**Background**

Fitters hang pipes, cable trays and switch boxes from steel strut channel. Each fixing needs a thread behind the channel's open slot, at a place chosen on site and often overhead. A loose nut takes one hand to hold while the other holds the bracket and the bolt. We want a strut channel spring nut for 1/2 in bolts, which stays where it is put.

**Goals**

- It goes in through the slot anywhere along the channel, by feel and with one hand, and comes out again for reuse.
- Fitting takes no more than 15 N of finger force.
- Once in place it holds itself in any position of the channel, and withstands a 5 N push from a bolt being started.
- It carries the channel's ratings for this bolt: 8.9 kN pull-out and 6.7 kN slip along the channel.
- It takes the customary bolt torque of 68 N m.

**Constraints**

- Thread: 1/2-13 UNC, class 2B.
- Channel: 1-5/8 in, 12 gauge, to MFMA-4. It is 41.3 mm square, with walls 2.5 to 2.7 mm thick, 35.9 to 36.3 mm apart inside, and a 22.2 mm slot. The inturned lips' edges are 31.5 mm above the floor.
- It should also go into lighter channel, with up to 38.3 mm between the walls.
- Bolts may run through the nut towards the channel's floor.
- Mass: 60 g at most, since fitters carry boxes of them up ladders.
- Service is indoors and dry, after storage on site with some condensation.
- Volume: 2,000,000 a year. Factory cost aim: 0.40 US dollars.
- The maker produces small steel fixings. Its presses stamp strip only up to 8 mm thick, and final assembly gets one operator at one small press.

The designer's answer:

**Getting in through a 22 mm slot and bearing on both lips**

The slot is 22.2 mm wide, and the lips are centred 22.2 + 2.5 = 24.7 mm apart. Whatever bears on both lips is therefore wider than the slot. A plate slid in from the channel's end would do, but the brief wants entry anywhere. I choose an oblong body that goes in lengthways, is pressed below the lips and turned a quarter turn.

How long should it be? A body that turns freely between walls 35.9 mm apart can be only about 31 mm long at a useful width, even with rounded corners. That leaves barely 0.6 mm of metal outside the groove for each lip, and nothing tells the fitter when the nut is square. I prefer a longer body with two opposite corners cut away. They let it turn one way, and the two full corners then stop it.

The body is 35 x 19.7 mm. The width leaves 1.25 mm a side in the slot, and the length 0.45 mm a side between the closest walls. Each relief takes 8 mm off the end and 3.8 mm off the side, joined by an arc of 20 mm radius. The relieved corners sweep a circle of 35.2 mm, so they clear 35.9 mm walls by 0.35 mm a side. With four full corners the body would jam after about 37 degrees.

The full corners have a 1.2 mm radius and measure 39.3 mm across, so they meet the walls even at 38.3 mm. In 12 gauge channel they stop the turn at 93 to 95 degrees. The turn is clockwise, the way a right-handed bolt drags the nut, so tightening holds the corners against the walls.

**A short beam with a large hole in it**

Under pull-out the body is a beam between the lips, weakest beside the thread. At the thread's root 19.7 - 12.7 = 7.0 mm of width remains. I make the body 12.7 mm thick and lose 1.4 mm of that to the spring's seat, which leaves 11.3 mm.

- Lever: each half of the thread's load acts about 3.6 mm from the centre, so 12.35 - 3.6 = 8.7 mm to the lip.
- Moment: 4,450 N x 8.7 mm = 38.7 N m.
- Stress: 38,700 / (7.0 x 11.3² / 6) = 260 MPa.

A 9.5 mm body would see about 500 MPa. A 15 mm body would add some 10 g to a 54 g nut and break the 60 g limit. The 11.3 mm between top face and seat is also about the height of a standard 1/2 in nut. Countersinks of 13.1 mm at both mouths, the upper one to start the bolt, leave 5.6 pitches, the outer ones partly cut.

Full torque is harder on the body: 68 / (0.2 x 0.0127) = 26.8 kN of bolt force. Even with the whole section yielding, that needs 116,600 / (7.0 x 11.3² / 4), or about 520 MPa. The steel is chosen for that.

**Biting the lips**

If the nut alone takes 6.7 kN of slip at that bolt force, it needs a grip of 0.25. Smooth plated steel gives nearer 0.15, so the nut must bite. Two grooves at 24.7 mm centres take the lips. Each is 5.2 mm wide at the rim and 2.3 mm deep, with walls sloping at 30 degrees.

Each groove has five teeth: three on the inner wall and two on the outer, staggered, at 7.3 mm pitch. Their crests start 0.7 mm inside the rim and slope down to the foot of the far wall. That leaves 3.8 mm between their tops, so the thickest lip can be 0.55 mm off centre and still land on the slopes. A 2.5 mm lip meets them about 0.5 mm below the top face, and crests sloping from both sides centre it.

**Steel and forming at two million a year**

The teeth must be harder than the lips, the body must bend before it breaks, and the cost aim rules out the dearer alloy steels. Mild steel S235 with a carbonitrided case would be cheapest, but I estimate its quenched core at 380 MPa, well short of the 520 MPa at full torque. I take boron steel 30MnB5, of the kind used for strong bolts, quenched and tempered right through to between 290 and 330 HV. It then yields at 720 MPa or more, and is about twice as hard as the lips.

Stamping would be cheapest, but the presses stop at 8 mm. An 8 mm body with the same seat would see over 750 MPa at rated pull-out. Milling the grooves from bar at half a minute a body comes to nearly 17,000 machine hours a year. So the body is forged, with grooves, teeth, seat and hole formed in the dies.

That sets the shape: every face opens along the press stroke, the groove floors have 0.4 mm radii, and the seat's wall tapers by 7 degrees. The outer walls fall back 0.2 to 0.4 mm from the trim line, which carries the plan sizes. The hole is then drilled to size and tapped slightly oversize, to leave room for zinc. After a brief tumble the body is hardened, under a gas that gives back the carbon lost in forging, and tempered. Then it is zinc plated to at least 5 micrometres; at this hardness it needs no baking against hydrogen.

**A spring that lets the bolt through**

A leaf spring would have to part around a 12.7 mm bolt in a 22.2 mm slot, leaving two legs under 5 mm wide, and it needs a press tool. A coil leaves the middle free and comes off one machine.

I use 1.2 mm galvanised hard-drawn wire, 19.05 mm outside, with 4 1/6 open turns. With the narrowing half turn, about 4.6 turns work. The rate is 79,000 x 1.2⁴ / (8 x 17.85³ x 4.6) = 0.78 N/mm. The free spring stands 31.1 mm out of the body. Seating shortens it by about 12 mm, for 9 to 10 N. Turning, 2 mm below the lips, takes 14.3 mm and 11 N. It goes solid only at 23.9 mm.

The spring must stay with the nut when it is taken out. A seat for the full coil, with the same play, would leave only about 0.1 mm of body a side. So the last turn narrows to 16.2 mm outside and drops into a round seat 16.6 mm across and 1.4 mm deep, at any angle. The bolt still passes with 0.55 mm a side there, and about 2 mm in the open turns.

Four stakes push the rim 0.3 mm over the wire. They sit on the diagonals, because a dent beside the seat's narrowest wall would come within 0.15 mm of the body's side. The end turn lies flat for 285 degrees, so at least three stakes hold it however it lands.

**Assembly**

The thread is gauged and the body laid grooves down in a nest. The spring drops over a pilot pin, small end first, and one press stroke makes all four stakes. Staking comes last, so the spring is never pickled or plated.

**Check against the brief**

- Entry anywhere, by feel, and removal: met in 12 gauge channel, with the stop 3 to 5 degrees past square.
- Lighter channel: missed in part. The nut goes in, but at 38.3 mm it stops only at about 104 degrees. The lip then runs 2.5 mm off the groove's centre at its ends and rides on the rim, so the fitter must turn the nut back square. A second, longer body would stop near square there, but its length and corners have to be worked out and it needs its own dies: does the buyer want it, or is 12 gauge enough?
- Finger force: met, 11 N with the nut 2 mm below the lips, which is all that turning needs. Pressed on until the spring is solid, it would take nearly 19 N.
- Holding itself and a 5 N push: met, with at least 9 N in 12 gauge channel against a weight of 0.5 N. In an upright channel only friction carries that weight: at 0.15, the lips alone hold about 1.3 N.
- Pull-out, 8.9 kN: met by this sum, with the threefold margin usual for strut nuts. Three times the rating is 26.7 kN, about the bolt force at full torque, and needs the same 520 MPa, where the hardened steel gives at least 720 MPa. The nut still has to pass a pull-out test at that load.
- Slip, 6.7 kN: to be tested up to 20.1 kN, as the threefold margin is usual for slip too. Forged crests are blunter than coined ones, and these are softer than case-hardened ones.
- Torque, 68 N m: met by this sum, but still the weakest point. With the whole section yielding it needs 520 MPa, and the steel gives at least 720 MPa. Reckoned elastically, the outermost fibres would see 116,600 / (7.0 x 11.3² / 6), or about 780 MPa, so they may yield slightly at the first tightening. The toughness of the hardened body and its staking have still to be tested.
- Thread: 1/2-13 UNC-2B, to be gauged after plating.
- Bolt running through: met, 0.45 mm at the tightest turn with the spring pushed to one side of its seat.
- Mass: met, 54 g.
- Corrosion: to be tested. The stakes craze the zinc at their dents, and rust will start there first.
- Cost: not costed. Forged teeth and a two-piece nut joined in one stroke serve it; the stronger steel works against it. The forging, hardening, plating and spring have to be priced against the 0.40 dollars before release.
- Assembly by one operator at one press: not shown. Two million nuts in a shift of about 2,000 hours a year leave 3.6 s for each, so the gauging, loading and staking have to be timed, and any feeders planned.

The model below has the body in one length, without the longer one. The tests, prices and assembly times named above hold up its release, and so does the buyer's answer on lighter channel.

design.py (build123d, millimetres) builds the pieces and their assembly, and ends with product, the parts list, where each made piece names the folder of its shop programs. Its other words: bodies: what moves as one, the first standing still; joins: how the copies of a body hold; joints: a tree, each at 0 in the pose drawn; springs: their two ends; order: each copy with the way it comes from, and how far; show: about six seconds of the product at work; stands: false if it is held, hung or bolted down; mounted: what a wall, door or bench holds; set: formed after fitting; hosted: borne by the machine named in part_of; part_of: the larger machine; yearly: how many are made in a year; spec: the ratings, loads, sizes and flows of such a product; turn: leaves its place by turning; tools: tool points with their payload.

FILE: design.py
"""Spring nut, 1/2-13, for 1-5/8 in strut channel."""
from math import ceil, radians, tan

from build123d import *


# Body: a strut nut for MFMA-4 channel; it passes the 22.2 mouth and turns between walls 35.9 to 38.3 apart
# The walls are drawn straight; as forged, they fall back 0.2 to 0.4 from the trim line
LENGTH, WIDTH, THICK = 35, 19.7, 12.7
CORNER_R = 1.2  # the two full corners, which stop on the channel's walls
RELIEF_X, RELIEF_Y, RELIEF_R = 3.8, 8, 20  # the two corners cut away for the clockwise quarter turn

# Thread: 1/2-13 UNC-2B, ASME B1.1
THREAD_D, THREAD_PITCH, COUNTERSINK_D = 12.7, 25.4 / 13, 13.1

# Grooves centred on the channel's 2.5 lips, and the staggered teeth that bite them
GROOVE_CENTRES, GROOVE_TOP, GROOVE_DEPTH = 24.7, 5.2, 2.3
WALL_ANGLE, ROOT_R = 30, 0.4
GROOVE_FLOOR = GROOVE_TOP - 2 * GROOVE_DEPTH * tan(radians(WALL_ANGLE))
INNER_TEETH, OUTER_TEETH = 3, 2
TOOTH_PITCH, TOOTH_ANGLE, TOOTH_AT_RIM = 7.3, 80, 0.7

# Round seat in the back, which takes the spring's end turn at any angle
SEAT_D, SEAT_DEPTH, SEAT_DRAFT, SEAT_FILLET = 16.6, 1.4, 7, 0.5

# Spring, wound left hand, at its free length
COIL_OD, WIRE, COIL_PITCH, OPEN_TURNS = 19.05, 1.2, 6.9, 4 + 1 / 6
COIL_R = (COIL_OD - WIRE) / 2
FLAT_ARC, RISE_AT = 285, -90  # the flat turn at each end, and where the open turns leave the foot
END_R = 7.5  # the end turn drops into the seat with 0.2 of play, and passes the bolt
NECK_R, NECK_PITCH = (COIL_R + END_R) / 2, 2.3  # the half turn that narrows to it
ENTRY_ARC = 60  # the wire's way into the seat
ENTRY_PITCH = SEAT_DEPTH * 360 / ENTRY_ARC
BACK_HEIGHT = OPEN_TURNS * COIL_PITCH + NECK_PITCH / 2 + WIRE
SPRING_LENGTH = BACK_HEIGHT + SEAT_DEPTH

# Stakes: square-edged punches come in at 45 degrees, outside the coil, and push the seat's rim over the end turn
STAKES, STAKE_ARC, STAKE_LAP = 4, 24, 0.3
DENT_R, DENT_DEPTH = 9.2, 0.5

# Movement in the channel
LIP_HEIGHT = 31.5  # from the channel's floor to the edges of its lips
SEATED = BACK_HEIGHT + THICK - LIP_HEIGHT  # the spring presses the teeth on the lips with 9 to 10 N
CLEAR_OF_LIPS = SEATED + 2
FULL_TRAVEL = BACK_HEIGHT - (ceil(OPEN_TURNS) + 1) * WIRE  # the open turns and the foot lie solid
QUARTER_TURN, FULL_TURN = 90, 94.7  # square to the lips; the full corners on walls 36.3 apart


def outline():
    """The body in plan."""
    x, y = LENGTH / 2, WIDTH / 2
    with BuildSketch() as plan:
        with BuildLine():
            for s in (1, -1):
                corners = (s * (RELIEF_X - x), s * y), (s * x, s * y), (s * x, s * (RELIEF_Y - y))
                side = FilletPolyline(*corners, radius=CORNER_R)
                RadiusArc(side @ 1, (s * (x - RELIEF_X), -s * y), RELIEF_R)
        make_face()
    return plan.sketch


def toothed_groove():
    """The room of one groove, between its teeth."""
    # A tooth's crest runs from the foot of the far wall up to the rim of its own
    crest = Vector(TOOTH_AT_RIM - (GROOVE_TOP + GROOVE_FLOOR) / 2, 0, GROOVE_DEPTH)
    flank = GROOVE_TOP * tan(radians(TOOTH_ANGLE / 2))
    with BuildPart() as tooth:
        with BuildSketch(Plane.XY.offset(THICK - GROOVE_DEPTH)):
            with Locations((GROOVE_FLOOR / 2, 0)):
                Polygon((0, 0), (-GROOVE_TOP, flank), (-GROOVE_TOP, -flank), align=None)
        extrude(amount=crest.length, dir=crest.normalized())
    with BuildPart() as groove:
        with BuildSketch(Plane.XZ) as section:
            with Locations((0, THICK - GROOVE_DEPTH / 2)):
                Trapezoid(GROOVE_TOP, GROOVE_DEPTH, 90 - WALL_ANGLE, rotation=180)
            fillet(section.vertices().group_by(Axis.Y)[0], ROOT_R)
        extrude(amount=WIDTH, both=True)
        for count, turn in ((INNER_TEETH, 0), (OUTER_TEETH, 180)):
            with GridLocations(0, TOOTH_PITCH, 1, count):
                add(tooth.part, rotation=(0, 0, turn), mode=Mode.SUBTRACT)
    return groove.part


def formed_body(plan):
    """A block of that outline, with the grooves and the spring's seat."""
    with BuildPart() as body:
        extrude(plan, THICK, dir=(0, 0, 1))
        with PolarLocations(GROOVE_CENTRES / 2, 2):
            add(toothed_groove(), mode=Mode.SUBTRACT)
        with BuildSketch():
            Circle(SEAT_D / 2)
        extrude(amount=SEAT_DEPTH, taper=SEAT_DRAFT, mode=Mode.SUBTRACT)
        fillet(body.edges(Select.LAST).sort_by(Axis.Z)[-1], SEAT_FILLET)
    return body.part


def tapped_body():
    """The body, ready for its spring."""
    with BuildPart() as body:
        add(formed_body(outline()))
        with Locations(Plane.XY.offset(THICK), -Plane.XY.offset(SEAT_DEPTH)):
            CounterSinkHole(THREAD_D / 2, COUNTERSINK_D / 2, counter_sink_angle=90)
    return body.part


def make_nut_body():
    """The body as staked: each dent gives the metal for a nib over the wire."""
    wire_z, tip = SEAT_DEPTH - WIRE / 2, END_R + WIRE / 2 - STAKE_LAP
    with BuildPart() as nib:
        with BuildSketch(Plane.XZ):
            with Locations((tip, 0)):
                Rectangle(WIRE, wire_z, align=Align.MIN)
            with Locations((END_R, wire_z)):
                Circle(WIRE / 2, mode=Mode.SUBTRACT)
        revolve(axis=Axis.Z, revolution_arc=STAKE_ARC)
    with BuildPart() as dent:
        with BuildSketch(Plane.XZ):
            with Locations((DENT_R, 0)):
                RegularPolygon(DENT_DEPTH, 4)
        revolve(axis=Axis.Z, revolution_arc=STAKE_ARC)
    with BuildPart() as body:
        add(tapped_body())
        with PolarLocations(0, STAKES, start_angle=(360 / STAKES - STAKE_ARC) / 2):
            add(nib.part)
            add(dent.part, mode=Mode.SUBTRACT)
    return body.part


def wire_path():
    """The spring's centre line, from the foot up."""
    neck_at, neck_z = RISE_AT - 360 * OPEN_TURNS, OPEN_TURNS * COIL_PITCH + WIRE / 2
    entry_at = neck_at - 180
    foot = CenterArc((0, 0, WIRE / 2), COIL_R, RISE_AT + FLAT_ARC, -FLAT_ARC)
    turns = Rot(Z=RISE_AT) * Helix(COIL_PITCH, OPEN_TURNS * COIL_PITCH, COIL_R, (0, 0, WIRE / 2), lefthand=True)
    neck = Rot(Z=neck_at) * Helix(NECK_PITCH, NECK_PITCH / 2, NECK_R, (COIL_R - NECK_R, 0, neck_z), lefthand=True)
    entry = Rot(Z=entry_at) * Helix(ENTRY_PITCH, SEAT_DEPTH, END_R, (0, 0, BACK_HEIGHT - WIRE / 2), lefthand=True)
    end = CenterArc((0, 0, SPRING_LENGTH - WIRE / 2), END_R, entry_at - ENTRY_ARC, -FLAT_ARC)
    return [curve.edge() for curve in (foot, turns, neck, entry, end)]


def make_spring():
    path = Wire(wire_path())
    with BuildPart() as spring:
        with BuildSketch(Plane(path @ 0, z_dir=path % 0)):
            Circle(WIRE / 2)
        sweep(path=path, is_frenet=True)
    return spring.part


if __name__ == "__main__":
    assembly = Compound(children=[
        Location((0, 0, BACK_HEIGHT)) * make_nut_body(),  # Nut body-1
        Location((0, 0, 0)) * make_spring(),  # Spring-1
    ])

product = {
    "name": "Strut channel spring nut, 1/2-13",
    "yearly": 2000000,
    "part_of": "1-5/8 in strut channel frame",
    "pieces": {
        "Nut body": {"folder": "nut_body", "material": "boron steel 30MnB5", "finish": "#4b4b3d zinc steel", "set": True},
        "Spring": {"folder": "spring", "material": "spring steel", "finish": "galvanised steel"},
    },
    "joins": [["Nut body-1", "Spring-1", "stake"]],
    "bodies": {"foot": ["Spring-1"], "nut": ["Nut body-1"]},
    # The channel guides the nut: it turns only when pressed below the lips, which then stop its rise
    "joints": [{"name": "fit", "type": "turn-slide", "on": "foot", "moves": "nut", "at": [0, 0, BACK_HEIGHT],
                "axis": [0, 0, -1], "range": {"slide": [0, FULL_TRAVEL], "turn": [0, FULL_TURN]}, "hosted": True}],
    "springs": [{"copy": "Spring-1", "from": ["foot", [0, 0, 0]], "to": ["nut", [0, 0, SPRING_LENGTH]]}],
    "order": [{"put": ["Nut body-1"]}, {"put": ["Spring-1"], "from": [0, 0, -1], "travel": 10}],
    "show": [{"move": {joint: to}, "seconds": 1} for joint, to in (
        ("fit.slide", CLEAR_OF_LIPS), ("fit.turn", QUARTER_TURN), ("fit.slide", SEATED),
        ("fit.slide", CLEAR_OF_LIPS), ("fit.turn", 0), ("fit.slide", 0))],
    "stands": False,
    "mounted": ["Nut body-1"],  # the bolt clamps the body to the lips
    "spec": {
        "size": [LENGTH, WIDTH, BACK_HEIGHT + THICK],
        "grams": 54,
        "mates": [["Nut body-1", "strut nut"], ["Nut body-1", "1/2-13"]],
        "swap": {"pull": [0, 0, 1], "grip": "Nut body-1", "release": "fit.turn", "live": False, "tools": True},
        "loads": [{"on": "Nut body-1", "newtons": 8900, "way": [0, 0, 1]},
                  {"on": "Nut body-1", "newtons": 6700, "way": [0, 1, 0]}],
    },
}
